Subject: Indexing drive for our assembly and filling machines

Hello,

We build small assembly and filling machines and need our own right-angle indexer with a keyed output shaft. It turns the steady rotation of a motor into steps and rests of a dial, drum or sprocket. We expect to use about 400 a year. It is a middle-priced product: cost counts, but accuracy and life come first.

One input turn must give one step of 45 degrees, in either direction. At 60 steps a minute the dial must rest for at least 0.2 s each time. There must be no play in motion or at rest, and no separate brake. When play appears with wear, our fitters must be able to take it out, and later renew the worn parts. We want 20,000 hours of running, and no oil on the product.

The output drives 50 N m and carries 1,800 N sideways at the middle of its key, or 1,800 N along the shaft. Our 200 W geared motor gives 24 N m at 60 rpm. It may sit on either input end, with a belt load of 1,200 N, and some machines take up to 75 N m through to the other end.

Our frames fix these sizes: shafts at 90 degrees, axes 70 mm apart; output end 25 h6 x 40 with an 8 x 7 key; two input ends 19 h6 x 50 with 6 x 6 keys. It must bolt down by any of its six faces with M8 screws. The whole unit, shaft ends included, has a bay of 260 x 220 x 180 mm, the last along the output shaft. One fitter lifts it, so keep it under 18 kg.

Our works does plate work, welding, turning, milling and ordinary round and flat grinding. Foundries, forges, moulders, heat treaters and the usual trade suppliers are close by.

Regards,
Machine building department

# The design

**What the drive has to survive**

1. I size with a margin of about a sixth or more: 60 N m at the output, 2,110 N across it and 2,130 N along it, 1,430 N on an input end, and 88 N m through the input shaft. Side loads act at mid-key.

**Fitting a step, a rest and a 200 W motor into one turn**

2. The step takes 270 degrees of input and the rest 90, which is 0.25 s at 60 rpm. A modified sine law starts and stops the dial smoothly; its peak speed is 1.76 times the mean. The peak ratio is 1.76 x 45/270 = 0.293, so 60 N m needs 17.6 N m, or about 20 with an estimated 2 to 3 N m of friction. A 180-degree step would need 22 N m plus friction even at 50 N m, which uses up the motor's 24. A 300-degree step would leave only 0.17 s of rest.

**Removing play at a right angle**

3. I choose a globoidal cam: one rib, gripped by rollers that point outward from a turret. A barrel cam under the turret loses on height. With the same 76 mm cam, a 22 mm turret, a 20 mm bearing, a 14 mm seal boss and a 12 mm floor, it stands 144 mm before the 40 mm shaft end, so 184 against 180. Its rollers would also lie parallel to the output axis, where moving the cam closer does not tighten a parallel rib.

4. In the rest, two rollers straddle the rib at 22.5 degrees either side. Moving the cam 0.5 mm toward the turret closes each flank by 0.5 x sin 22.5 = 0.19 mm. That removes play and later takes up part of the wear.

5. Each roller bears on the flank nearer the cam's waist from 7 to 368 degrees before and after it crosses. That span of 361 degrees exceeds the 360 between rollers, so one roller always grips on each side. Idle flanks stand back 0.25 mm, so that no roller is pinched.

6. The cam moves by turning two sleeves bored 0.5 mm off centre. If they were threaded at 1.5 mm pitch, a quarter turn would shift the bearings 0.375 mm endways, against a preload of only 0.02 mm. So the sleeves are plain, and separate threaded rings clamp them. At 80 N m and a friction of 0.12, a ring presses with about 7.5 kN and holds about 70 N m. A bearing load of 4,000 N on the 0.5 mm throw turns with 2 N m.

**Rollers and rib**

7. Eight bought needle followers, 19 x 11 mm, sit on 8 mm studs. At mid-step one outer roller carries everything. Its contact centres 39.6 mm from the turret's axis: 60,000/39.6, divided by the cosine of a 15-degree pressure angle, is about 1,600 N. The lever to the stud's seat is 7.6 mm, so bending is 1,600 x 7.6/50.3 = about 240 MPa. That a hardened stud lasts isn't shown: its fatigue must be worked out with the notch under the head and the grip's preload, and the stud thickened if it is too weak.

8. The cam is 76 x 50 mm. That length lets the flank reach the outer rollers' tips at mid-step, for about 7 mm of contact. Pressure there is 0.418 x √(1,600 x 206,000/(7 x 9.5)) = about 930 MPa. Just past mid-step I estimate 1,070 MPa, still to be tested. The cam is therefore 41CrAlMo7, nitrided. Grinding a helical track after hardening needs a special machine that a works with round and flat grinding lacks, so the track is milled soft from the ground bore and polished after nitriding.

**Shafts that carry overhung loads**

9. The input shaft is 42CrMo4 on two 30304 taper bearings. With the whole 58 mm lever to the undercut at the bearing shoulder, 1,430 N gives 112 MPa in the 19.6 mm section. Torsion from 88 N m adds 59 MPa; together they make about 150 MPa, or 300 with a notch factor of 2, against about 450 that 42CrMo4 bears in reversed bending. Two lock nuts hold the cam, so it can be centred along the shaft.

10. The output shaft and turret are one piece of 42CrMo4, with no joint to work loose. A 30208 bearing sits near the load and a 30205 below. At the root of the 25 mm end, 2,110 N x 22 mm gives 32 MPa; with 21 MPa of torsion that makes about 50, or 100 with the same notch factor. 2,130 N along the shaft gives only 5.

**A closed box that everything can enter**

11. The housing is one iron casting, 196 x 132 x 106 mm. The turret's room is 102 mm wide behind a 90 mm mouth, and the cam's is 81 mm high behind 77 mm bores; cores make both directly. A welded box would need thick bosses for four large threads, and a split box would put a joint between bores that must stay true to each other.

12. The turret with its rollers measures 89 mm across and enters through the 90 mm bore. The 76 mm cam enters through a 77 mm side bore.

13. The output cover screws in on a shim that sets the turret's height. A retainer below pushes the lower bearing cup for preload. O-rings of 2 mm cord in 1.55 mm grooves are squeezed 22 per cent.

14. A window in the back reaches the cam's nuts. Its cover, screws and sight glass lie below the face, so the back can be bolted down.

**Making 400 a year**

- Housing: sand cast, stress relieved, milled and bored; large threads cut on the lathe. It needs draft, fillets and core openings.
- Cam: turned, broached, ground in bore and faces, track milled, nitrided, honed and polished. It needs root radii and no feather edges.
- Shafts: turned from tempered bar, milled and ground. The input cones' shoulders and most of the output shaft's have an undercut for the wheel.
- Output cover, retainer, carriers and rings: C45, turned from bar. The cover's pilot, thread, flange face and cup seat share one chucking.
- Access cover and gasket: cut from S235 and nitrile sheet.
- Bought: bearings, followers (those with larger rollers ground to order), seals, O-rings, shims, keys, lock nuts, tab washers, grease-retaining ring, screws, plugs and sight glass.

**Putting it together and setting the mesh**

1. Fit followers, their set screws, the grease ring and bearing cones to the turret, and pack the upper cone with grease.
2. Fit cam, key, washers, nuts and cones to the input shaft, and pass it through a side bore.
3. Fit carriers with shims, cups and O-rings, then the rings, leaving the mesh slack.
4. Put in the lower cup and screw in the retainer. With the cam at rest position, lower the turret over the rib.
5. Tighten the output cover, with the upper cup in it, on its shim at 150 N m; set the preload and lock the retainer.
6. Centre the cam through the window, turn both carriers alike until play is gone, check with marking paste, bend the tabs and tighten the rings.
7. Press in seals, close the back, fit drain plugs and keys, add 0.28 litres of oil, fit the breather and run in.

**Check against the brief**

- 45 degrees per input turn, both directions: met.
- Accuracy: not shown. The brief gives no figure, so the buyer must name one, and the errors of track, follower seats and bearings be added up against it.
- Rest of 0.2 s: met, 0.25 s.
- No play, no brake: provided by the two-roller grip; to be tested on built units. In motion the coupling or belt must be free of play too.
- Wear take-up: met by calculation where the flanks wear evenly, up to 0.05 mm each; with other wear, to be tested. The cam has 0.5 mm of travel each way, but this closes the flanks by 0.19 mm in the rest and by about 0.34 mm at mid-step (0.5 x sin 45, less the pressure angle), so the tightest point of the turn sets the limit. With mid-step tight, 1 - 0.19/0.34 = 44 per cent of an even wear is still play in the rest. Spare followers therefore come with rollers of 19.02 to 19.10 mm too, in steps of 0.02 mm, as they close rest and mid-step alike: the largest by (19.10 - 19)/2 = 0.05 mm a flank. The fitter takes the next size above the wear, which is at most 0.01 mm a flank too large, and backs the cam off until mid-step only just grips. The rest then stays tight by up to 0.44 x 0.01 = 0.004 mm a flank, so no play is left. Where a roller changes flanks, both stand back 0.125 mm, which still leaves 0.075 mm beside the largest. Changing the followers takes the same work as renewing them, and beyond 0.05 mm the cam is renewed.
- Renewal: met, the followers have puller threads. It means setting the bearing preload again.
- 50 N m from the 24 N m motor: met by calculation, about 20 N m for 60.
- Shaft loads: met in shaft strength, at the stresses above. Bearing life is to be tested.
- 75 N m through the input shaft: met, sized for 88. This is not a jam rating: 88 N m driven into the cam at mid-step would put 300 N m on the turret. The machine needs an overload clutch, and should stop only in the rest; the buyer has yet to confirm both.
- 20,000 hours: to be tested. First the lives of bearings, followers and track must be worked out from their load ratings. At 50 N m each follower carries about 1,300 N through 20,000 x 3,600/8 = 9 million cam turns; if its rating falls short, a larger one is needed. The track is not ground after hardening, and the input seals run on tempered, unhardened lands, at only 0.06 m/s; if these groove, they must be hardened.
- No oil leaks: to be tested.
- Shaft ends and angle: met. 70 mm centres: met as built, but setting the mesh and taking up wear move the input axis by up to 0.5 mm. That stays open: the buyer must still say whether frame and coupling or belt allow it. Turning the carriers also raises the cam slightly; the cover's shim corrects the turret's height.
- Six mounting faces: met for bolting, four M8 holes each. On any face but the bottom, a bearing without grease stands above the oil, so its lubrication there is to be tested; if it runs dry, it needs grease behind a ring like the upper one's, which isn't in the model yet. Top and side holes cross in the upper corners, leaving 13 mm of whole thread, so full-length screws cannot use both. On an end face the base must clear the ports, and oil is filled by measure. On the top face it needs a hole for the cover's 92 mm boss, and on a side face one for the input shaft's end. On a side face, the back or the bottom it needs an opening to reach the carrier, the window or the retainer, or the unit comes off for setting.
- Bay: met, 234 x 196 x 163 mm.
- Mass: met, 15.5 kg.
- Middle price: not costed; prices for 400 a year must be got before release.

design.py (build123d, millimetres) builds the pieces and their assembly, and ends with product, the parts list, where each made piece names the folder of its shop programs.

FILE: design.py
"""Globoidal cam indexer: 70 mm centres, 8 stops, 270 degrees of index and 90 of dwell, keyed output shaft."""
from math import cos, pi, radians, sin, tan

from build123d import *


# Motion
CENTRES = 70
STOPS, INDEX_ANGLE = 8, 270
STEP = 360 / STOPS
ECCENTRIC = 0.5  # throw of the carriers, which wedges the rib between the rollers

# Fits and small features
TIGHT = 0.02  # interference of a bearing ring
SLIP, SNUG, PLAY = 0.01, 0.02, 0.05  # clearance of the cam (H6/h5), of a pilot that locates (H7/h6), and of one that only seals (H7/f7)
EDGE, LEAD_IN = 0.5, 1
FINE_PITCH, RUN_OUT = 1.5, 3  # ISO 261 threads of cover, retainer, rings and nuts
CORD, GROOVE_W, GROOVE_DEPTH = 2, 2.8, 1.55  # O-rings
UNDERCUT_W, UNDERCUT_DEPTH = 2, 0.25  # run-out for the grinding wheel at a shoulder
DRILL_POINT = 140

# Housing; the output axis is Z
WIDTH, HEIGHT, FRONT, BACK = 132, 106, -66, 130
MID = HEIGHT / 2
CAM_Z = MID - ECCENTRIC
MOUNT_X, MOUNT_Y, MOUNT_Z = 103, 167, 80
BASE_Y, END_Z = 143, 36  # pitches that keep the holes underneath and in the ends clear of all others
MOUNT_TAP, MOUNT_PITCH = (8, 6.8, 15, 18, 10), 1.25  # M8: thread, drill, thread depth, drill depth, countersink
DEEP_TAP = (8, 6.8, 22, 26, 10)  # top and side holes meet in the upper corners, and go deeper to keep 1.5 d of whole thread
TOP_PANEL = (84, 75, 8, 7)  # width, radius of the land round the bore, corner radius, depth
SIDE_PANEL = (65, 67, 4.5, 6)
PANEL_DRAFT, PANEL_FILLET = 8, 3
TURRET_ROOM_D, TURRET_ROOM_FLOOR, TURRET_ROOM_ROOF = 102, 19, 82
CUP_BOSS_D, CUP_BOSS_TOP = 70, 31  # round the lower bearing
CAM_ROOM_W, CAM_ROOM_D = 74, 81
BACK_WALL, ROOM_FILLET = 19, 5

# Oil ports with sunk plugs: drain and breather in opposite corners of the back, a spare in front; the breather goes in the highest
PORT_D, PORT_PITCH = 13.16, 1.337  # ISO 7 Rp1/4
PORT_X, PORT_Z, PORT_TAP = 25, 35, (PORT_D, 11.8, 13, 26, 14)
PORTS = [("back", (PORT_X, PORT_Z)), ("front", (0, 0)), ("back", (-PORT_X, -PORT_Z))]
PLUG_L, VENT_D = 10, 2

# Sunk access cover in the back: through its window the cam's nuts are set and the contact on the rib is seen
WINDOW, ACCESS, ACCESS_POCKET = (66, 26, 7), (87, 47, 6.5), (88, 48, 7)  # width, height, corner radius
ACCESS_T, ACCESS_DEPTH, GASKET_T, GASKET_SQUEEZE = 3, 6.5, 1, 0.15
ACCESS_SCREWS, ACCESS_HOLE = (37.5, 36, 3, 2), 4.5  # pitches and counts; clearance hole
ACCESS_TAP, ACCESS_SCREW = (4, 3.3, 7.5, 9, 4.4), (4, 10, 7.6, 2.2)  # M4; the screw's thread, length, head and its height
GLASS_D, GLASS_L, GLASS_RIM = 20, 6, (24, 2)  # the oil stands to its middle, at the followers' axes

# ISO 355 taper roller bearings: bore, outside, overall width, cone width, cup width
INPUT_BEARING = (20, 52, 16.25, 15, 13)  # 30304
UPPER_BEARING = (40, 80, 19.75, 18, 16)  # 30208; it lies above the oil and is packed with grease, which a Nilos ring keeps in
LOWER_BEARING = (25, 52, 16.25, 15, 13)  # 30205
RACE_GAP = 0.03  # between the two halves of a bearing or follower, which really touch
NILOS_T = 0.3

# DIN 988 shims, picked or lapped to suit: bore, outside, thickness
INPUT_SHIM = (42, 52, 1)  # behind each cup, for 0.02 of bearing preload
COVER_SHIM = (95, 115, 1)  # under the cover's flange, for the turret's height

# DIN 3760 double lip seals: shaft, outside, width
OUTPUT_SEAL = (35, 72, 8)
INPUT_SEAL = (20, 35, 7)
LIP_GRIP, RIM_GRIP, SEAL_RIBS = 0.2, 0.15, 10  # grip a side on the shaft and in the bore

# DIN 6885 keys: width, height, length, depth in the shaft
OUTPUT_KEY = (8, 7, 36, 4)
INPUT_KEY = (6, 6, 45, 3.5)
CAM_KEY = (10, 8, 36, 5)
KEY_GRIP = 0.03  # P9 keyways

# Output cover; a row of a stepped piece is (diameter, from, to, chamfer)
COVER_D, COVER_GAP = 127, 1.25
BOSS_D, BOSS_TOP = 92, 120
COVER_T, COVER_PILOT, COVER_THREAD = 3, 90, 95  # the turret with its rollers goes in through the pilot's bore
COVER_FOOT, COVER_GROOVE, COVER_STEP = 83, 88, 93
COVER_RELIEF = HEIGHT - COVER_T - RUN_OUT / 2
COVER_OUTSIDE = [(COVER_PILOT - SNUG, COVER_FOOT, COVER_STEP, LEAD_IN),
                 (COVER_THREAD, COVER_STEP, HEIGHT - COVER_T, LEAD_IN),
                 (COVER_D, HEIGHT - COVER_T, HEIGHT, EDGE),
                 (BOSS_D, HEIGHT, BOSS_TOP, LEAD_IN)]
CUP_SHOULDER, SEAL_FLOOR = 69, BOSS_TOP - OUTPUT_SEAL[2]  # a web stops both cup and seal
COVER_INSIDE = [(UPPER_BEARING[1] - TIGHT, COVER_FOOT, HEIGHT, LEAD_IN),
                (CUP_SHOULDER, HEIGHT, SEAL_FLOOR, 0),
                (OUTPUT_SEAL[1], SEAL_FLOOR, BOSS_TOP, 0.8)]
RECESS_FLOOR = HEIGHT - COVER_T - COVER_SHIM[2]
COVER_LEDGE = COVER_STEP - 2
COVER_SEAT = [(COVER_PILOT, MID, COVER_LEDGE, LEAD_IN),
              (COVER_THREAD, COVER_LEDGE, RECESS_FLOOR, EDGE),
              (COVER_D + 2 * COVER_GAP, RECESS_FLOOR, HEIGHT, 0)]

# Eccentric carriers: plain sleeves, whose flanges the retaining rings clamp on a ledge; z runs inward from their outer faces
SUNK = 0.5
RING_THREAD, CARRIER_NOSE, NOSE_GAP = 85, 68, 0.2
RING_SPANNER, CARRIER_SPANNER = (4, 77, -9), (5, 53, 0)  # pin spanner holes: diameter, circle, angle
MARK_D, MARK_DEPTH, MARK_AT = 2.5, 1, Rot(Z=145) * Pos(X=31)
RING_L, SPANNER_DEPTH = 8, 4
CARRIER_FLANGE, CARRIER_SHOULDER = 83, 13
CARRIER_PILOT, CARRIER_L, CARRIER_GROOVE = 77, 29, 20  # the cam goes in through the pilot's bore
CARRIER_WEB, CUP_FLOOR = 11, 13
CARRIER_LEDGE = SUNK + CARRIER_SHOULDER
CARRIER_OUTSIDE = [(CARRIER_NOSE, 0, RING_L, EDGE),
                   (CARRIER_FLANGE, RING_L, CARRIER_SHOULDER, 0),
                   (CARRIER_PILOT - SNUG, CARRIER_SHOULDER, CARRIER_L, LEAD_IN)]
CARRIER_INSIDE = [(INPUT_SEAL[1], 0, INPUT_SEAL[2], EDGE),
                  (INPUT_SEAL[1] - 6, INPUT_SEAL[2], CARRIER_WEB, EDGE),
                  (INPUT_SHIM[0], CARRIER_WEB, CUP_FLOOR, 0),
                  (INPUT_BEARING[1], CUP_FLOOR, CARRIER_L, LEAD_IN)]
CARRIER_SEAT = [(RING_THREAD, 0, CARRIER_LEDGE, EDGE), (CARRIER_PILOT, CARRIER_LEDGE, MID, LEAD_IN)]
RING_OUTSIDE = [(RING_THREAD, 0, RING_L, LEAD_IN)]
RING_INSIDE = [(CARRIER_NOSE + 2 * NOSE_GAP, 0, RING_L, EDGE)]

# Rear retainer: the lower cup slides in the housing's own bore, and the retainer only pushes it
RETAINER_THREAD, THREAD_L, RETAINER_L, RETAINER_GROOVE = 72, 7, 17, 13.5
RETAINER_WEB, CUP_RELIEF = 14, 45
RETAINER_LEDGE = SUNK + THREAD_L + RUN_OUT
RETAINER_OUTSIDE = [(RETAINER_THREAD, 0, THREAD_L, LEAD_IN), (LOWER_BEARING[1] - PLAY, THREAD_L, RETAINER_L, EDGE)]
RETAINER_INSIDE = [(CUP_RELIEF, RETAINER_WEB, RETAINER_L, 0)]
RETAINER_SEAT = [(RETAINER_THREAD, 0, RETAINER_LEDGE, EDGE), (LOWER_BEARING[1], RETAINER_LEDGE, MID, LEAD_IN)]
LOCK_D, LOCK_PITCH, LOCK_L = 5, 0.8, THREAD_L + RUN_OUT
LOCKS = (30.5, 2, 90)  # radius, count and angle of the lock screws

# Turret and followers
TURRET_D, TURRET_T, TURRET_FLAT = 67, 22, 32
ROLLER_D, ROLLER_W = 19, 11
THRUST_D, THRUST_T = 14, 0.6
STUD_D, STUD_L, STUD_BORE_DEPTH, DIMPLE_AT = 8, 14, 15, 7  # a push fit, H7/k5
PULLER_TAP, STUD_SLOT = (4, 3.3, 7, 8.5, 4.4), 1.2  # in the head: M4 to pull the stud, and a slot in line with its dimple
GRUB_D, GRUB_PITCH, GRUB_L, GRUB_POINT = 4, 0.7, 8, 1.5
DRAW = 0.3  # the screw lies deeper than the dimple, so that its cone draws the stud onto its seat
GRUB_AT = DIMPLE_AT + DRAW

# Cam, with KM6 lock nuts and MB6 tab washers
CAM_D, CAM_L, CAM_BORE, HUB_KEYWAY = 76, 50, 32, 3.3  # so long that the flanks reach the tips of the outer rollers at mid-step
CAM_CHAMFER = (4, 1.5)  # down the end face and along the rim; it keeps the track open to the side in dwell
THROAT_R = TURRET_D / 2 + 1
ROOT_R = 3
CREST = TURRET_FLAT + 1.6  # from the turret's axis to where the chamfer of the rib's crest ends
TRACK_FLOOR = TURRET_FLAT + THRUST_T + ROLLER_W + ROOT_R
TRACK_ANGLES = range(-500, 501, 5)  # from where a roller enters one end face to where it leaves the other
# The mesh is drawn as set, without play: each roller bears on the flank nearer the waist for over a turn, so that two always grip the rib
# At mid-step the two outer rollers grip it, while the middle one changes flanks and reverses its spin
GRIP_FROM, GRIP_TO = 7, 368  # degrees of the cam before or after a roller crosses the waist
RELIEF, RELIEF_RAMP = 0.25, 14  # only idle flanks and the entries stand back, so that no roller is pinched or strikes an edge
RIB_END_ANGLE, RIB_END_R = 262, 29
NUT_THREAD, NUT_D, NUT_T, NUT_SLOT = 30, 45, 7, (5, 2)
WASHER_T, TAB_W, TAB_FLOOR = 1.25, 5, 12
TAB_SLOT, TAB_SLOT_AT = (TAB_W + 1, TAB_W, 15, NUT_THREAD / 2 - TAB_FLOOR), 30

# Shafts, with h6 ends for keyed hubs
OUTPUT_D, OUTPUT_SHOULDER, OUTPUT_TOP = 25, 123, 163
INPUT_D, INPUT_SHOULDER, INPUT_END = 19, 67, 117
END_TAP = (5, 4.2, 10, 14, 6.5)  # M5
LOWER_NECK, UPPER_NECK, INPUT_NECK = 32, 48, 27  # what the cones bear against
INPUT_LAND = 19.9  # within a seal's h11; the cones pass over it without touching
FILLET_R, FILLET_DEPTH = 1.2, 0.2  # round undercut at the input's shoulders, where bending is greatest
LOWER_SEAT = SUNK + RETAINER_L + LOWER_BEARING[2]
UPPER_SEAT = HEIGHT - UPPER_BEARING[2]
INPUT_SEAT = WIDTH / 2 - SUNK - CUP_FLOOR - INPUT_SHIM[2] - INPUT_BEARING[2]
JOURNAL_END = INPUT_SEAT + INPUT_BEARING[3]
OUTPUT_FOOT = LOWER_SEAT - LOWER_BEARING[3] - 1
NUT_END = INPUT_SEAT - 1
OUTPUT_STEPS = [(LOWER_BEARING[0] + TIGHT, OUTPUT_FOOT, LOWER_SEAT, LEAD_IN),
                (LOWER_NECK, LOWER_SEAT, CAM_Z - TURRET_T / 2, EDGE),
                (TURRET_D, CAM_Z - TURRET_T / 2, CAM_Z + TURRET_T / 2, EDGE),
                (UPPER_NECK, CAM_Z + TURRET_T / 2, UPPER_SEAT - NILOS_T, EDGE),
                (UPPER_BEARING[0] + TIGHT, UPPER_SEAT - NILOS_T, HEIGHT, LEAD_IN),
                (OUTPUT_SEAL[0], HEIGHT, OUTPUT_SHOULDER, LEAD_IN),
                (OUTPUT_D, OUTPUT_SHOULDER, OUTPUT_TOP, LEAD_IN)]
INPUT_HALF = [(CAM_BORE - SLIP, RUN_OUT - CAM_L / 2, CAM_L / 2 - RUN_OUT, EDGE),
              (NUT_THREAD, CAM_L / 2 - RUN_OUT, NUT_END, LEAD_IN),
              (INPUT_NECK, NUT_END, INPUT_SEAT, 0),
              (INPUT_BEARING[0] + TIGHT, INPUT_SEAT, JOURNAL_END, 0),
              (INPUT_LAND, JOURNAL_END, INPUT_SHOULDER, 0.4),
              (INPUT_D, INPUT_SHOULDER, INPUT_END, LEAD_IN)]
# The upper journal has no undercut, as it centres the Nilos ring
OUTPUT_UNDERCUTS = [(OUTPUT_STEPS[0][0], LOWER_SEAT - UNDERCUT_W / 2), *[(d, z + UNDERCUT_W / 2) for d, z, *_ in OUTPUT_STEPS[-2:]]]
FILLET_CENTRE = ((INPUT_BEARING[0] + TIGHT) / 2 - FILLET_DEPTH + FILLET_R, INPUT_SEAT + FILLET_R)
OUTPUT_KEY_AT = OUTPUT_TOP - OUTPUT_KEY[2] / 2
INPUT_KEY_AT = INPUT_END - INPUT_KEY[2] / 2

# The six faces of the housing, looking outward, each with the pitches and sizes of its four mounting holes
MIDDLE = Vector(0, (FRONT + BACK) / 2, MID)
RIGHT, LEFT, BEHIND, AHEAD, UP, DOWN = (1, 0, 0), (-1, 0, 0), (0, 1, 0), (0, -1, 0), (0, 0, 1), (0, 0, -1)
FACES = {"right": (Plane((WIDTH / 2, MIDDLE.Y, MID), BEHIND, RIGHT), (MOUNT_Y, MOUNT_Z), DEEP_TAP),
         "left": (Plane((-WIDTH / 2, MIDDLE.Y, MID), BEHIND, LEFT), (MOUNT_Y, MOUNT_Z), DEEP_TAP),
         "bottom": (Plane((0, MIDDLE.Y, 0), BEHIND, DOWN), (BASE_Y, MOUNT_X), MOUNT_TAP),
         "top": (Plane((0, MIDDLE.Y, HEIGHT), BEHIND, UP), (MOUNT_Y, MOUNT_X), DEEP_TAP),
         "front": (Plane((0, FRONT, MID), RIGHT, AHEAD), (MOUNT_X, END_Z), MOUNT_TAP),
         "back": (Plane((0, BACK, MID), RIGHT, BEHIND), (MOUNT_X, END_Z), MOUNT_TAP)}
PORT_PLACES = [Location(FACES[face][0]) * Pos(*at) for face, at in PORTS]
ACCESS_SEAT = FACES["back"][0].offset(-ACCESS_DEPTH)

# The mouths of the four bores, with X toward their sunk panels
TOP_PLANES = [Plane((0, 0, HEIGHT), BEHIND, UP), Plane((0, 0, 0), BEHIND, DOWN)]
SIDE_PLANES = [Plane((WIDTH / 2, CENTRES, MID), AHEAD, RIGHT), Plane((-WIDTH / 2, CENTRES, MID), AHEAD, LEFT)]

# The turret's flats, looking outward; in dwell two of them lie half a step either side of the rib
FLATS = [Rot(Z=(k + 0.5) * STEP) * Pos(TURRET_FLAT, 0, CAM_Z) * Rot(Y=90) for k in range(STOPS)]


def outline(rows, bore=False):
    """The (radius, z) points along a stepped shaft or bore, with its exposed corners chamfered."""
    way, points = -1 if bore else 1, []
    for i, (d, start, end, edge) in enumerate(rows):
        before, after = (edge and not (0 <= k < len(rows) and way * rows[k][0] > way * d) for k in (i - 1, i + 1))
        points += [(d / 2 - way * edge, start), (d / 2, start + edge)] if before else [(d / 2, start)]
        points += [(d / 2, end - edge), (d / 2 - way * edge, end)] if after else [(d / 2, end)]
    return points


def section(*points):
    """A half section through (radius, z) points, to revolve about Z."""
    with BuildSketch(Plane.XZ) as sketch:
        with BuildLine():
            Polyline(*points, close=True)
        make_face()
    return sketch.sketch


def stepped(rows, bore=False):
    return section((0, rows[0][1]), *outline(rows, bore), (0, rows[-1][2]))


def groove(d, middle, width=GROOVE_W, depth=GROOVE_DEPTH):
    """The section of a groove in diameter d; an O-ring's unless sized."""
    low, high = middle - width / 2, middle + width / 2
    return section((d / 2 - depth, low), (d / 2, low), (d / 2, high), (d / 2 - depth, high))


def point(d):
    """Height of the cone that a drill leaves."""
    return d / 2 / tan(radians(DRILL_POINT / 2))


def tapped_hole(thread, drill, thread_depth, depth, sink):
    """A countersunk blind tapped hole, down from z = 0."""
    with BuildPart() as hole:
        revolve(section((0, 0), (sink / 2, 0), (thread / 2, (thread - sink) / 2), (thread / 2, -thread_depth),
                        (drill / 2, -thread_depth), (drill / 2, -depth), (0, -depth - point(drill))), Axis.Z)
    return hole.part


def keyway(key, shaft_d, middle, open_end=0):
    """The floor of a keyway on the +X side of a shaft along Z; open_end runs it out through that end."""
    width, _, length, depth = key
    with BuildSketch(Plane.YZ.offset(shaft_d / 2 - depth)) as floor:
        with Locations((0, middle + open_end * width / 2)):
            SlotOverall(length + abs(open_end) * width, width - KEY_GRIP, rotation=90)
    return floor.sketch


def panel(width, land, corner, depth):
    """A sunk panel below z = 0, which runs along +X from the land round a bore out through the end of the housing."""
    with BuildPart() as sunk:
        with BuildSketch() as mouth:
            Rectangle(BACK - FRONT, width, align=(Align.MIN, Align.CENTER))
            Circle(land, mode=Mode.SUBTRACT)
            fillet(mouth.vertices().filter_by(lambda v: abs(v.Y) > 1), corner)
        extrude(amount=-depth, taper=PANEL_DRAFT)
        fillet(sunk.edges().group_by(Axis.Z)[0], PANEL_FILLET)
    return sunk.part


def oil_room():
    # The cored room round turret and cam
    with BuildPart() as turret_room:
        with BuildSketch(Plane.XY.offset(TURRET_ROOM_FLOOR)):
            Circle(TURRET_ROOM_D / 2)
        extrude(amount=TURRET_ROOM_ROOF - TURRET_ROOM_FLOOR)
        with BuildSketch():
            Circle(CUP_BOSS_D / 2)
        extrude(amount=CUP_BOSS_TOP, mode=Mode.SUBTRACT)
        fillet(turret_room.edges().filter_by(GeomType.CIRCLE), ROOM_FILLET)
    with BuildPart() as room:
        with BuildSketch(Plane.YZ) as side:
            with Locations((CENTRES, MID)):
                Circle(CAM_ROOM_D / 2)
                Rectangle(BACK - BACK_WALL - CENTRES, CAM_ROOM_D, align=(Align.MIN, Align.CENTER))
            fillet(side.vertices().group_by(Axis.X)[-1], ROOM_FILLET + 2)
        extrude(amount=CAM_ROOM_W / 2, both=True)
        fillet(room.edges().filter_by(Axis.X, reverse=True), ROOM_FILLET)
        add(turret_room.part)
    return room.part


def make_housing():
    with BuildPart() as housing:
        with Locations(MIDDLE):
            Box(WIDTH, BACK - FRONT, HEIGHT)
        chamfer(housing.edges(), EDGE)
        for planes, sunk in ((TOP_PLANES, panel(*TOP_PANEL)), (SIDE_PLANES, panel(*SIDE_PANEL))):
            add([plane * sunk for plane in planes], mode=Mode.SUBTRACT)
        add(oil_room(), mode=Mode.SUBTRACT)
        # Seats of the output cover, the lower bearing with its retainer, and the two carriers with their rings
        for rows in (COVER_SEAT, RETAINER_SEAT):
            revolve(stepped(rows, bore=True), Axis.Z, mode=Mode.SUBTRACT)
        seat = revolve(stepped(CARRIER_SEAT, bore=True), Axis.Z, mode=Mode.PRIVATE)
        add([plane * Rot(X=180) * seat for plane in SIDE_PLANES], mode=Mode.SUBTRACT)
        # Four M8 mounting holes a face
        for plane, pitches, tap in FACES.values():
            hole = tapped_hole(*tap)
            with Locations(plane), GridLocations(*pitches, 2, 2):
                add(hole, mode=Mode.SUBTRACT)
        # Oil ports, and the access cover's pocket, window and screw holes
        add([place * tapped_hole(*PORT_TAP) for place in PORT_PLACES], mode=Mode.SUBTRACT)
        for size, depth in ((ACCESS_POCKET, ACCESS_DEPTH), (WINDOW, ACCESS_DEPTH - BACK_WALL - 1)):
            with BuildSketch(ACCESS_SEAT):
                RectangleRounded(*size)
            extrude(amount=depth, mode=Mode.SUBTRACT)
        hole = tapped_hole(*ACCESS_TAP)
        with Locations(ACCESS_SEAT), GridLocations(*ACCESS_SCREWS):
            add(hole, mode=Mode.SUBTRACT)
    return housing.part


def make_access_cover():
    with BuildPart() as cover:
        with BuildSketch():
            RectangleRounded(*ACCESS)
        extrude(amount=ACCESS_T)
        Hole(GLASS_D / 2)
        with GridLocations(*ACCESS_SCREWS):
            Hole(ACCESS_HOLE / 2)
    return cover.part


def make_access_gasket():
    with BuildPart() as gasket:
        with BuildSketch():
            RectangleRounded(*ACCESS)
            RectangleRounded(*WINDOW, mode=Mode.SUBTRACT)
        extrude(amount=GASKET_T)
        with GridLocations(*ACCESS_SCREWS):
            Hole(ACCESS_HOLE / 2)
    return gasket.part


def make_output_cover():
    # A clamp wrench on the boss draws its flange down hard on the shim, with 150 N m
    with BuildPart() as cover:
        revolve(stepped(COVER_OUTSIDE), Axis.Z)
        revolve(stepped(COVER_INSIDE, bore=True), Axis.Z, mode=Mode.SUBTRACT)
        revolve(groove(COVER_PILOT, COVER_GROOVE), Axis.Z, mode=Mode.SUBTRACT)
        revolve(groove(COVER_THREAD, COVER_RELIEF, RUN_OUT), Axis.Z, mode=Mode.SUBTRACT)
    return cover.part


def spanner_holes(d, circle, angle):
    """Two holes for a pin spanner, in the face z = 0."""
    with BuildSketch() as holes:
        with PolarLocations(circle / 2, 2, angle):
            Circle(d / 2)
    return holes.sketch


def make_eccentric_carrier():
    # The spanner holes lie square to the throw and a dot marks its side, so that both carriers can be set alike
    with BuildPart() as carrier:
        revolve(stepped(CARRIER_OUTSIDE), Axis.Z)
        revolve(groove(CARRIER_PILOT, CARRIER_GROOVE), Axis.Z, mode=Mode.SUBTRACT)
        revolve(Pos(Y=ECCENTRIC) * stepped(CARRIER_INSIDE, bore=True), Axis((0, ECCENTRIC, 0), (0, 0, 1)), mode=Mode.SUBTRACT)
        extrude(spanner_holes(*CARRIER_SPANNER), SPANNER_DEPTH, mode=Mode.SUBTRACT)
        with Locations(MARK_AT):
            Hole(MARK_D / 2, MARK_DEPTH)
    return carrier.part


def make_retaining_ring():
    # Tightened to 80 N m while a second spanner holds the carrier; it presses along the axis, and so leaves the mesh as set
    with BuildPart() as ring:
        revolve(stepped(RING_OUTSIDE), Axis.Z)
        revolve(stepped(RING_INSIDE, bore=True), Axis.Z, mode=Mode.SUBTRACT)
        extrude(spanner_holes(*RING_SPANNER), SPANNER_DEPTH, mode=Mode.SUBTRACT)
    return ring.part


def make_rear_retainer():
    # Preloads the output bearings; its lock screws bear on the housing's ledge and jam the thread the way that the cup presses it
    with BuildPart() as retainer:
        revolve(stepped(RETAINER_OUTSIDE), Axis.Z)
        revolve(stepped(RETAINER_INSIDE, bore=True), Axis.Z, mode=Mode.SUBTRACT)
        revolve(groove(LOWER_BEARING[1], RETAINER_GROOVE), Axis.Z, mode=Mode.SUBTRACT)
        extrude(spanner_holes(*CARRIER_SPANNER), SPANNER_DEPTH, mode=Mode.SUBTRACT)
        with PolarLocations(*LOCKS):
            Hole(LOCK_D / 2)
    return retainer.part


def make_output_shaft():
    with BuildPart() as shaft:
        revolve(stepped(OUTPUT_STEPS), Axis.Z)
        for undercut in OUTPUT_UNDERCUTS:
            revolve(groove(*undercut, UNDERCUT_W, UNDERCUT_DEPTH), Axis.Z, mode=Mode.SUBTRACT)
        extrude(keyway(OUTPUT_KEY, OUTPUT_D, OUTPUT_KEY_AT, 1), OUTPUT_KEY[1], mode=Mode.SUBTRACT)
        hole = tapped_hole(*END_TAP)
        with Locations(Pos(Z=OUTPUT_TOP), Pos(Z=OUTPUT_FOOT) * Rot(X=180)):
            add(hole, mode=Mode.SUBTRACT)
        # Follower seats: a flat, a reamed bore, and a set screw from below
        with Locations(*FLATS):
            Box(TURRET_T, TURRET_T, STUD_D, align=(Align.CENTER, Align.CENTER, Align.MIN), mode=Mode.SUBTRACT)
            Hole(STUD_D / 2, STUD_BORE_DEPTH)
        with BuildSketch(Plane.XY.offset(CAM_Z)):
            with PolarLocations(TURRET_FLAT - GRUB_AT, STOPS, STEP / 2):
                Circle(GRUB_D / 2)
        extrude(amount=-TURRET_T / 2, mode=Mode.SUBTRACT)
    return shaft.part


def make_input_shaft():
    with BuildPart() as shaft:
        half = Plane.XZ.to_local_coords(stepped(INPUT_HALF))
        with BuildSketch(Plane.XZ):
            add(half)
            with Locations(FILLET_CENTRE):
                Rectangle(FILLET_R, FILLET_R, align=Align.MAX)
                Circle(FILLET_R, mode=Mode.SUBTRACT)
        revolve(axis=Axis.Z)
        split(bisect_by=Plane.XY)
        revolve(groove(NUT_THREAD, (CAM_L - RUN_OUT) / 2, RUN_OUT), Axis.Z, mode=Mode.SUBTRACT)
        extrude(keyway(INPUT_KEY, INPUT_D, INPUT_KEY_AT, 1), INPUT_KEY[1], mode=Mode.SUBTRACT)
        extrude(Rot(Z=180) * keyway(TAB_SLOT, NUT_THREAD, TAB_SLOT_AT), TAB_W, mode=Mode.SUBTRACT)
        add(Pos(Z=INPUT_END) * tapped_hole(*END_TAP), mode=Mode.SUBTRACT)
        mirror(about=Plane.XY)
        extrude(keyway(CAM_KEY, CAM_BORE, 0), CAM_KEY[1], mode=Mode.SUBTRACT)
    return shaft.part


def modified_sine(t):
    """The share of a step that is made after the share t of the index angle."""
    if t > 0.5:
        return 1 - modified_sine(1 - t)
    t = max(t, 0)
    return (pi * t - sin(4 * pi * t) / 4 if t < 1 / 8 else 2 + pi * t - 9 / 4 * sin((pi + 4 * pi * t) / 3)) / (4 + pi)


def roller_place(angle):
    """A follower as the cam sees it, that many degrees after it crosses the waist: X runs out along it from the turret's axis."""
    turns = round(angle / 360)
    swing = STEP * (turns + modified_sine((angle - 360 * turns) / INDEX_ANGLE + 0.5) - 0.5)
    return Rot(Z=180 + angle) * Pos(X=CENTRES) * Rot(Y=180 + swing)


def track_section(angle):
    """The lines along which the roller touches the two flanks, with the crests' chamfers, the floor and its root radii."""
    here, before, after = (Plane(roller_place(angle + k)) for k in (0, -0.01, 0.01))

    def at(reach, side, inset=0):
        past_grip = min(max(GRIP_FROM - side * angle, side * angle - GRIP_TO, 0) / RELIEF_RAMP, 1)
        half_width = ROLLER_D / 2 + RELIEF * sin(past_grip * pi / 2) ** 2
        travel = after.from_local_coords((reach, 0)) - before.from_local_coords((reach, 0))
        return here.from_local_coords((reach, 0)) + here.x_dir.cross(travel).normalized() * side * (half_width - inset)

    top, tip, bulge = TURRET_FLAT, TRACK_FLOOR - ROOT_R, ROOT_R * cos(pi / 4)
    reaches = [CREST + (tip - CREST) * k / 3 for k in range(4)]
    with BuildLine() as line:
        for side in (1, -1):
            Line(at(top, side, top - CREST), at(CREST, side))
            add(Edge.make_spline([at(reach, side) for reach in reaches], parameters=reaches))
            ThreePointArc(at(tip, side), at(tip + bulge, side, ROOT_R - bulge), at(TRACK_FLOOR, side, ROOT_R))
        Line(at(TRACK_FLOOR, 1, ROOT_R), at(TRACK_FLOOR, -1, ROOT_R))
        Line(at(top, 1, top - CREST), at(top, -1, top - CREST))
    return line.wire()


def make_cam():
    # Right-handed, single lead, modified sine; the keyway marks the middle of the dwell
    track = Solid.make_loft([track_section(angle) for angle in TRACK_ANGLES])
    with BuildPart() as cam:
        with BuildSketch(Plane.XZ):
            with Locations((CAM_BORE / 2, 0)):
                Rectangle((CAM_D - CAM_BORE) / 2, CAM_L, align=(Align.MIN, Align.CENTER))
            with Locations((CENTRES, 0)):
                Circle(THROAT_R, mode=Mode.SUBTRACT)
        revolve(axis=Axis.Z)
        for end in cam.faces().filter_by(Axis.Z):
            chamfer(end.outer_wire().edges(), *CAM_CHAMFER, reference=end)
        add(track, mode=Mode.SUBTRACT)
        # The rib's two ends are milled back, so that they leave no feather edge
        with Locations(*[Rot(X=flip) * Rot(Z=RIB_END_ANGLE) * Pos(RIB_END_R, 0, CAM_L / 4) for flip in (0, 180)]):
            Box(CAM_D, CAM_D, CAM_L, align=(Align.MIN, Align.CENTER, Align.MIN), mode=Mode.SUBTRACT)
        with BuildSketch():
            RectangleRounded(CAM_BORE / 2 + HUB_KEYWAY, CAM_KEY[0], EDGE, align=(Align.MIN, Align.CENTER))
        extrude(amount=CAM_L, both=True, mode=Mode.SUBTRACT)
    return cam.part


# Bought parts, to their mounting sizes; rolling elements, cages, springs and inserts are not drawn apart
def make_bearing_cone(d, outside, overall, cone_w, cup_w):
    # Inner ring with its rollers; its back face lies on z = 0
    rise = (outside - d) / 2
    with BuildPart() as cone:
        revolve(section((d / 2 + 1, 0), (d / 2 + 0.45 * rise, 0), (d / 2 + 0.85 * rise - RACE_GAP, overall - cup_w),
                        (d / 2 + 0.68 * rise - RACE_GAP, cone_w), (d / 2, cone_w), (d / 2, 1)), Axis.Z)
    return cone.part


def make_bearing_cup(d, outside, overall, cone_w, cup_w):
    rise = (outside - d) / 2
    with BuildPart() as cup:
        revolve(section((d / 2 + 0.85 * rise, overall - cup_w), (outside / 2, overall - cup_w), (outside / 2, overall - 1), (outside / 2 - 1, overall),
                        (d / 2 + 0.68 * rise, overall), (d / 2 + 0.68 * rise, cone_w)), Axis.Z)
    return cup.part


def make_nilos_ring(d, outside, overall, _, cup_w):
    # A steel dish, clamped behind the cone, whose rim runs on the face of the cup
    bore, knee, rim, top = (d + PLAY) / 2, (d + outside) / 4 + 2, outside / 2 - 1, overall - cup_w - RACE_GAP
    with BuildPart() as ring:
        revolve(section((bore, 0), (bore, -NILOS_T), (knee, -NILOS_T), (rim, top - 1 - NILOS_T), (rim, top), (rim - NILOS_T, top),
                        (rim - NILOS_T, top - 1), (knee, 0)), Axis.Z)
    return ring.part


def make_shim(bore, outside, thickness):
    with BuildPart() as shim:
        revolve(stepped([(outside, 0, thickness, 0.3)]), Axis.Z)
        Hole((bore + 0.2) / 2)
    return shim.part


def make_seal(d, outside, width):
    # Its outer face, with the moulded ribs, lies on z = 0
    lip, rim, face = d / 2 - LIP_GRIP, outside / 2 + RIM_GRIP, (outside - d) / 2
    with BuildPart() as seal:
        revolve(section((lip, 0.5), (lip + 1, 0.5), (lip + 1.5, 0), (rim, 0), (rim, width - EDGE), (rim - EDGE, width), (rim - 2, width), (rim - 2, 2),
                        (lip + 3, 2), (lip + 3, width - 1), (lip + 1, width - 1), (lip, width - 2), (lip, width - 2.5), (lip + 1, 2), (lip, 1)), Axis.Z)
        with BuildSketch():
            Circle(rim - 0.2 * face)
            Circle(lip + 0.4 * face, mode=Mode.SUBTRACT)
            with PolarLocations((lip + rim) / 2, SEAL_RIBS, 90):
                Rectangle(rim - lip, 0.8, mode=Mode.SUBTRACT)
        extrude(amount=EDGE, mode=Mode.SUBTRACT)
    return seal.part


def make_o_ring(seat_d):
    # Stretched 1 to 2 % onto the floor of its groove
    with BuildPart() as ring:
        Torus(seat_d / 2 - GROOVE_DEPTH + CORD / 2, CORD / 2)
    return ring.part


def make_key(width, height, length, _, square_end=True):
    with BuildPart() as key:
        with BuildSketch(Plane.YZ):
            SlotOverall(length, width, rotation=90)
            if square_end:
                Rectangle(width, length / 2, align=(Align.CENTER, Align.MIN))
        extrude(amount=height)
        chamfer(key.faces().filter_by(Axis.X).edges(), 0.3)
    return key.part


def make_lock_nut():
    with BuildPart() as nut:
        revolve(stepped([(NUT_D, 0, NUT_T, LEAD_IN)]), Axis.Z)
        Hole(NUT_THREAD / 2)
        with BuildSketch():
            with PolarLocations(NUT_D / 2, 4):
                Rectangle(2 * NUT_SLOT[1], NUT_SLOT[0])
        extrude(amount=NUT_T, mode=Mode.SUBTRACT)
    return nut.part


def make_tab_washer():
    # Its tongue lies in the shaft's slot, and one tab is bent into the nut; the spare tabs are left off
    with BuildPart() as washer:
        with BuildSketch():
            Circle(NUT_D / 2)
            Circle(NUT_THREAD / 2 + 0.1, mode=Mode.SUBTRACT)
            with Locations((-TAB_FLOOR - EDGE, 0)):
                Rectangle(TAB_W, TAB_W - 0.1, align=(Align.MAX, Align.CENTER))
        extrude(amount=WASHER_T)
        with Locations((NUT_D / 2 - NUT_SLOT[1] + 0.1, 0, WASHER_T)):
            Box(WASHER_T, NUT_SLOT[0] - 0.1, NUT_T / 2, align=(Align.MIN, Align.CENTER, Align.MIN))
    return washer.part


def make_follower_stud():
    # An indexer's follower: a roller of KR 19 size on a short plain stud with a dimple
    # Stud, thrust washer and needles are one piece, which seats on z = 0
    race, head, top = THRUST_D / 2 - 1, THRUST_D / 2, THRUST_T + ROLLER_W
    with BuildPart() as stud:
        revolve(section((0, -STUD_L), (STUD_D / 2 - EDGE, -STUD_L), (STUD_D / 2, 1 - STUD_L), (STUD_D / 2, 0), (head, 0),
                        (head, 2), (race, 2), (race, top - 1.5), (head, top - 1.5), (head, top), (0, top)), Axis.Z)
        with Locations(Pos(STUD_D / 2 + TIGHT, 0, -DIMPLE_AT) * Rot(Y=-90)):
            Cone(GRUB_D / 2 + TIGHT, 0, GRUB_D / 2 + TIGHT, align=(Align.CENTER, Align.CENTER, Align.MIN), mode=Mode.SUBTRACT)
        hole = tapped_hole(*PULLER_TAP)
        with Locations((0, 0, top)):
            add(hole, mode=Mode.SUBTRACT)
            Box(2 * race - 2, STUD_SLOT, 2 * STUD_SLOT, mode=Mode.SUBTRACT)
    return stud.part


def make_follower_roller():
    top = THRUST_T + ROLLER_W
    with BuildPart() as roller:
        revolve(stepped([(ROLLER_D, THRUST_T, top, EDGE)]), Axis.Z)
        revolve(stepped([(THRUST_D + 0.2, THRUST_T, 2.05, 0), (THRUST_D - 2 + RACE_GAP, 2.05, top - 1.55, 0), (THRUST_D + 0.2, top - 1.55, top, 0)]),
                Axis.Z, mode=Mode.SUBTRACT)
    return roller.part


def make_set_screw(d, length, tip):
    # Its top lies on z = 0; tip is the height of its cone or chamfer
    with BuildPart() as screw:
        revolve(section((0, 0), (d / 2 - EDGE, 0), (d / 2, -EDGE), (d / 2, tip - length), (d / 2 - tip, -length), (0, -length)), Axis.Z)
        with BuildSketch():
            RegularPolygon(d / 4, 6, major_radius=False)
        extrude(amount=-d / 2, mode=Mode.SUBTRACT)
    return screw.part


def make_button_screw(d, length, head_d, head_h):
    with BuildPart() as screw:
        with BuildSketch(Plane.XZ):
            with BuildLine():
                shank = Polyline((head_d / 2, EDGE), (head_d / 2, 0), (d / 2, 0), (d / 2, -length), (0, -length), (0, head_h), (0.4 * d, head_h))
                RadiusArc(shank @ 1, shank @ 0, d)
            make_face()
        revolve(axis=Axis.Z)
        with BuildSketch(Plane.XY.offset(head_h)):
            RegularPolygon(0.3 * d, 6, major_radius=False)
        extrude(amount=-0.4 * d, mode=Mode.SUBTRACT)
    return screw.part


def make_breather_plug():
    with BuildPart() as plug:
        add(make_set_screw(PORT_D, PLUG_L, LEAD_IN))
        Hole(VENT_D / 2)
    return plug.part


def make_sight_glass():
    # A window in a rubber sleeve, whose rim bears on z = 0
    rim, height = GLASS_RIM
    with BuildPart() as glass:
        revolve(stepped([(GLASS_D + 2 * RIM_GRIP, -GLASS_L, 0, LEAD_IN), (rim, 0, height, EDGE)]), Axis.Z)
        with Locations((0, 0, height)):
            Hole(GLASS_D / 2 - 2, height / 2)
    return glass.part


if __name__ == "__main__":
    # Input side: Z runs out along either end of the shaft, and X, with the keyways, toward the turret
    ends = [Location(Plane((0, CENTRES, CAM_Z), AHEAD, way)) for way in (RIGHT, LEFT)]
    carriers = [Location(Plane((side * (WIDTH / 2 - SUNK), CENTRES, MID), x_dir=(0, side, 0), z_dir=(-side, 0, 0))) for side in (1, -1)]
    bores = [place * Pos(Y=ECCENTRIC) for place in carriers]
    access = Location(ACCESS_SEAT.offset(GASKET_T - GASKET_SQUEEZE))
    screws = [access * Pos(Z=ACCESS_T) * place for place in GridLocations(*ACCESS_SCREWS)]
    lower = Pos(Z=LOWER_SEAT) * Rot(X=180)
    carrier, ring = make_eccentric_carrier(), make_retaining_ring()
    stud, roller = make_follower_stud(), make_follower_roller()
    grub, lock = make_set_screw(GRUB_D, GRUB_L, GRUB_POINT), make_set_screw(LOCK_D, LOCK_L, EDGE)
    *drains, vent = (place * Pos(Z=-SUNK) for place in PORT_PLACES)
    assembly = Compound(children=[
        Location() * make_housing(),  # Housing-1
        Location() * make_output_cover(),  # Output cover-1
        Pos(Z=SUNK) * make_rear_retainer(),  # Rear retainer-1
        *[place * carrier for place in carriers],  # Eccentric carrier
        *[place * ring for place in carriers],  # Retaining ring
        ends[0] * make_input_shaft(),  # Input shaft-1
        ends[0] * make_cam(),  # Cam-1
        Rot(Z=-90) * make_output_shaft(),  # Output shaft-1
        *[place * stud for place in FLATS],  # Follower stud
        *[place * roller for place in FLATS],  # Follower roller
        *[place * Pos(STUD_D / 2 - GRUB_POINT + DRAW + GRUB_L, 0, -GRUB_AT) * Rot(Y=90) * grub for place in FLATS],  # Follower screw
        *[end * Pos(Z=CAM_L / 2) * make_tab_washer() for end in ends],  # Tab washer
        *[end * Pos(Z=CAM_L / 2 + WASHER_T) * make_lock_nut() for end in ends],  # Lock nut
        *[end * Pos(Z=INPUT_SEAT) * make_bearing_cone(*INPUT_BEARING) for end in ends],  # Input bearing cone
        *[end * Pos(Z=INPUT_SEAT) * make_bearing_cup(*INPUT_BEARING) for end in ends],  # Input bearing cup
        Pos(Z=UPPER_SEAT) * make_bearing_cone(*UPPER_BEARING),  # Upper bearing cone-1
        Pos(Z=UPPER_SEAT) * make_bearing_cup(*UPPER_BEARING),  # Upper bearing cup-1
        lower * make_bearing_cone(*LOWER_BEARING),  # Lower bearing cone-1
        lower * make_bearing_cup(*LOWER_BEARING),  # Lower bearing cup-1
        Pos(Z=UPPER_SEAT) * make_nilos_ring(*UPPER_BEARING),  # Nilos ring-1
        Pos(Z=RECESS_FLOOR) * make_shim(*COVER_SHIM),  # Cover shim-1
        *[place * Pos(Z=CUP_FLOOR) * make_shim(*INPUT_SHIM) for place in bores],  # Input shim
        Pos(Z=BOSS_TOP) * Rot(X=180) * make_seal(*OUTPUT_SEAL),  # Output seal-1
        *[place * make_seal(*INPUT_SEAL) for place in bores],  # Input seal
        Pos(Z=COVER_GROOVE) * make_o_ring(COVER_PILOT),  # Cover O-ring-1
        *[place * Pos(Z=CARRIER_GROOVE) * make_o_ring(CARRIER_PILOT) for place in carriers],  # Carrier O-ring
        Pos(Z=SUNK + RETAINER_GROOVE) * make_o_ring(LOWER_BEARING[1]),  # Retainer O-ring-1
        ends[0] * Pos(X=CAM_BORE / 2 - CAM_KEY[3]) * make_key(*CAM_KEY, square_end=False),  # Cam key-1
        *[end * Pos(INPUT_D / 2 - INPUT_KEY[3], 0, INPUT_KEY_AT) * make_key(*INPUT_KEY) for end in ends],  # Input key
        Rot(Z=-90) * Pos(OUTPUT_D / 2 - OUTPUT_KEY[3], 0, OUTPUT_KEY_AT) * make_key(*OUTPUT_KEY),  # Output key-1
        *[Pos(Z=SUNK) * place * Rot(X=180) * lock for place in PolarLocations(*LOCKS)],  # Lock screw
        Location(ACCESS_SEAT) * make_access_gasket(),  # Access gasket-1
        access * make_access_cover(),  # Access cover-1
        *[place * make_button_screw(*ACCESS_SCREW) for place in screws],  # Access screw
        access * Pos(Z=ACCESS_T) * make_sight_glass(),  # Sight glass-1
        *[place * make_set_screw(PORT_D, PLUG_L, LEAD_IN) for place in drains],  # Drain plug
        vent * make_breather_plug(),  # Breather plug-1
    ])

    def copies(name, count):
        return [f"{name}-{k + 1}" for k in range(count)]

    def thread(male, d, pitch, start, end, place=Location()):
        return {"male": male, "d": d, "pitch": pitch, "from": (place * Pos(Z=start)).position, "to": (place * Pos(Z=end)).position}

    def put(way, travel, *names):
        return {"put": list(names), "from": way, "travel": travel}

    def o_ring(name):
        return {"put": [name], "in_place": "opened"}

    SIDES = [(1, RIGHT), (2, LEFT)]
    OILED = "#b09a3c oiled steel"
    product = {
        "name": "Globoidal cam indexer", "yearly": 400,
        "pieces": {
            "Housing": {"folder": "housing", "material": "cast iron", "finish": OILED, "threads": [
                thread(False, COVER_THREAD, FINE_PITCH, COVER_LEDGE + RUN_OUT, RECESS_FLOOR),
                thread(False, RETAINER_THREAD, FINE_PITCH, 0, RETAINER_LEDGE - RUN_OUT),
                *[thread(False, RING_THREAD, FINE_PITCH, 0, RUN_OUT - CARRIER_LEDGE, Location(mouth)) for mouth in SIDE_PLANES]]},
            "Output cover": {"folder": "output_cover", "material": "steel C45", "finish": OILED,
                             "threads": [thread(True, COVER_THREAD, FINE_PITCH, COVER_STEP, COVER_STEP + THREAD_L)]},
            "Rear retainer": {"folder": "rear_retainer", "material": "steel C45", "finish": "blackened steel",
                              "threads": [thread(True, RETAINER_THREAD, FINE_PITCH, 0, THREAD_L)]},
            "Eccentric carrier": {"folder": "eccentric_carrier", "material": "steel C45", "finish": "blackened steel"},
            "Retaining ring": {"folder": "retaining_ring", "material": "steel C45", "finish": "blackened steel",
                               "threads": [thread(True, RING_THREAD, FINE_PITCH, 0, RING_L)]},
            "Access cover": {"folder": "access_cover", "material": "mild steel S235", "finish": "blackened steel"},
            "Access gasket": {"folder": "access_gasket", "material": "rubber NBR", "finish": "black rubber"},
            "Input shaft": {"folder": "input_shaft", "material": "alloy steel 42CrMo4", "finish": OILED},
            "Output shaft": {"folder": "output_shaft", "material": "alloy steel 42CrMo4", "finish": OILED},
            "Cam": {"folder": "cam", "material": "nitriding steel 41CrAlMo7", "finish": "steel"},
            **{name: {"bought": "needle cam follower 19 x 11, plain stud 8 x 14, with puller thread", "material": "bearing steel 100Cr6", "finish": "steel"}
               for name in ("Follower stud", "Follower roller")},
            **{f"{name} bearing {half}": {"bought": f"taper roller bearing {number}", "material": "bearing steel 100Cr6", "finish": "steel"}
               for name, number in (("Input", 30304), ("Upper", 30208), ("Lower", 30205)) for half in ("cone", "cup")},
            "Follower screw": {"bought": "cone point set screw ISO 4027 M4x8", "finish": "blackened steel",
                               "threads": [thread(True, GRUB_D, GRUB_PITCH, GRUB_POINT - GRUB_L, 0)]},
            "Lock screw": {"bought": "ISO4026 M5x10", "finish": "blackened steel"},
            "Access screw": {"bought": "ISO7380 M4x10", "finish": "blackened steel"},
            "Nilos ring": {"bought": "Nilos ring 30208 AV", "finish": "zinc steel"},
            **{name: {"bought": "shim ring DIN 988 {}x{}x{}".format(*shim), "finish": "steel"}
               for name, shim in (("Input shim", INPUT_SHIM), ("Cover shim", COVER_SHIM))},
            "Tab washer": {"bought": "tab washer DIN 5406 MB6", "finish": "steel"},
            "Lock nut": {"bought": "lock nut DIN 981 KM6", "finish": "steel", "threads": [thread(False, NUT_THREAD, FINE_PITCH, 0, NUT_T)]},
            "Output seal": {"bought": "shaft seal TC 35x72x8", "material": "rubber NBR", "finish": "black rubber"},
            "Input seal": {"bought": "shaft seal TC 20x35x7", "material": "rubber NBR", "finish": "black rubber"},
            "Cover O-ring": {"bought": "ORING 86x2", "material": "rubber NBR"},
            "Carrier O-ring": {"bought": "ORING 73x2", "material": "rubber NBR"},
            "Retainer O-ring": {"bought": "ORING 48x2", "material": "rubber NBR"},
            **{name: {"bought": "parallel key DIN 6885 {}x{}x{}".format(*key), "material": "steel C45", "finish": finish}
               for name, key, finish in (("Cam key", CAM_KEY, "steel"), ("Input key", INPUT_KEY, OILED), ("Output key", OUTPUT_KEY, OILED))},
            "Sight glass": {"bought": "press-in oil sight glass 20, in a rubber sleeve", "material": "rubber NBR", "finish": "clear"},
            **{name: {"bought": kind, "finish": "blackened steel", "threads": [thread(True, PORT_D, PORT_PITCH, -PLUG_L, 0)]}
               for name, kind in (("Drain plug", "taper socket plug DIN 906 R1/4"), ("Breather plug", "vented taper socket plug R1/4"))},
        },
        "bodies": {
            "housing": ["Housing-1"],
            "camshaft": ["Input shaft-1", "Cam-1", "Cam key-1", *[c for name in ("Input key", "Tab washer", "Lock nut", "Input bearing cone") for c in copies(name, 2)]],
            "turret": ["Output shaft-1", "Output key-1", "Upper bearing cone-1", "Lower bearing cone-1", "Nilos ring-1",
                       *copies("Follower stud", STOPS), *copies("Follower screw", STOPS)],
            **{f"roller {k + 1}": [name] for k, name in enumerate(copies("Follower roller", STOPS))},
        },
        "joins": [
            # The cones are warmed and shrunk on, and the keys in the shaft ends are gripped by their flanks only
            *[[name, "Input shaft-1", "press"] for name in ("Cam key-1", *copies("Input key", 2), *copies("Input bearing cone", 2))],
            *[[name, "Output shaft-1", "press"] for name in ("Output key-1", "Upper bearing cone-1", "Lower bearing cone-1")],
            ["Upper bearing cup-1", "Output cover-1", "press"], ["Sight glass-1", "Access cover-1", "press"],
            ["Output seal-1", "Output cover-1", "press"], *[[f"Input seal-{k}", f"Eccentric carrier-{k}", "press"] for k, _ in SIDES],
            # Thread locker on all set screws
            *[[name, "Output shaft-1", "glue"] for name in copies("Follower screw", STOPS)],
            *[[name, "Rear retainer-1", "glue"] for name in copies("Lock screw", LOCKS[1])],
        ],
        "joints": [
            {"name": "input", "type": "hinge", "on": "housing", "moves": "camshaft", "at": [0, CENTRES, CAM_Z], "axis": [1, 0, 0]},
            {"name": "output", "type": "hinge", "on": "housing", "moves": "turret", "at": [0, 0, CAM_Z], "axis": UP},
            *[{"name": f"roller {k + 1}", "type": "hinge", "on": "turret", "moves": f"roller {k + 1}", "at": place.position, "axis": Plane(place).z_dir}
              for k, place in enumerate(FLATS)],
        ],
        # The rib is wedged between two rollers and leads the turret both ways
        "followers": [{"joint": "output", "between": [name, "Cam-1"], "pushed": True} for name in copies("Follower roller", STOPS)],
        "order": [
            {"group": "turret", "steps": [
                {"put": ["Output shaft-1"]},
                *[put(Plane(place).z_dir, 20, f"Follower stud-{k + 1}", f"Follower roller-{k + 1}") for k, place in enumerate(FLATS)],
                put(DOWN, 50, *copies("Follower screw", STOPS)), put(UP, 90, "Nilos ring-1"),
                put(UP, 90, "Upper bearing cone-1", "Upper bearing cup-1"), put(DOWN, 25, "Lower bearing cone-1", "Lower bearing cup-1")]},
            {"group": "camshaft", "steps": [
                {"put": ["Input shaft-1"]}, put(AHEAD, 15, "Cam key-1"), put(RIGHT, 165, "Cam-1"),
                *[put(way, 115, *[f"{name}-{k}" for name in names]) for k, way in SIDES
                  for names in (["Tab washer"], ["Lock nut"], ["Input bearing cone", "Input bearing cup"])]]},
            *[{"group": f"carrier {k}", "steps": [
                {"put": [f"Eccentric carrier-{k}"]}, o_ring(f"Carrier O-ring-{k}"), put(-Vector(way), 20, f"Input shim-{k}")]} for k, way in SIDES],
            {"group": "retainer", "steps": [{"put": ["Rear retainer-1"]}, o_ring("Retainer O-ring-1")]},
            {"group": "cover", "steps": [{"put": ["Output cover-1"]}, o_ring("Cover O-ring-1")]},
            {"group": "access", "steps": [{"put": ["Access cover-1"]}, put(BEHIND, 15, "Sight glass-1")]},
            {"put": ["Housing-1"]}, put(RIGHT, 215, "@camshaft"),
            *[put(way, 100, name) for k, way in SIDES for name in (f"@carrier {k}", f"Retaining ring-{k}")],
            put(DOWN, 35, "@retainer"), put(UP, 115, "@turret"), put(UP, 70, "Cover shim-1"), put(UP, 95, "@cover"),
            put(DOWN, 20, *copies("Lock screw", LOCKS[1])),
            put(UP, 65, "Output seal-1"), *[put(way, 70, f"Input seal-{k}") for k, way in SIDES],
            put(BEHIND, 20, "Access gasket-1"), put(BEHIND, 20, "@access"), put(BEHIND, 20, *copies("Access screw", len(screws))),
            put(BEHIND, 20, "Drain plug-1", "Breather plug-1"), put(AHEAD, 20, "Drain plug-2", "Output key-1", *copies("Input key", 2)),
        ],
        "stands": False, "mounted": ["Housing-1"],  # bolted down in use
        "carries": [{"on": ["Output shaft-1"], "newtons": 2130}],
        "fills": [{"in": "Housing-1", "of": "mineral oil", "litres": 0.28}],  # and grease in the upper bearing
        "spec": {
            "size": [2 * INPUT_END, None, OUTPUT_TOP], "grams": 15500,
            "mates": [["Output shaft-1", f"keyed shaft {OUTPUT_D}", [0, 0, OUTPUT_SHOULDER], UP],
                      *[["Input shaft-1", f"keyed shaft {INPUT_D}", [way[0] * INPUT_SHOULDER, CENTRES, CAM_Z], way] for _, way in SIDES],
                      ["Housing-1", "M8"]],
            # 60 N m at the output takes 20 at the input, friction included; 200 W through a worm box that passes 75 % gives 24 at 60 rpm
            "work": [{"drive": "input", "by": "motor", "out": "output", "travel": STEP, "newtons": 60000, "rated": 24000}],
            "loads": [{"on": "Output shaft-1", "newtons": 2110, "way": [1, 0, 0], "at": [0, 0, OUTPUT_KEY_AT]},
                      {"on": "Input shaft-1", "newtons": 1430, "way": DOWN, "at": [INPUT_KEY_AT, CENTRES, CAM_Z]},
                      {"joint": "input", "newton_metres": 88}, {"joint": "output", "newton_metres": 60}],
        },
        "show": [{"move": {"input": 1440}, "seconds": 6, "steady": True}],
    }
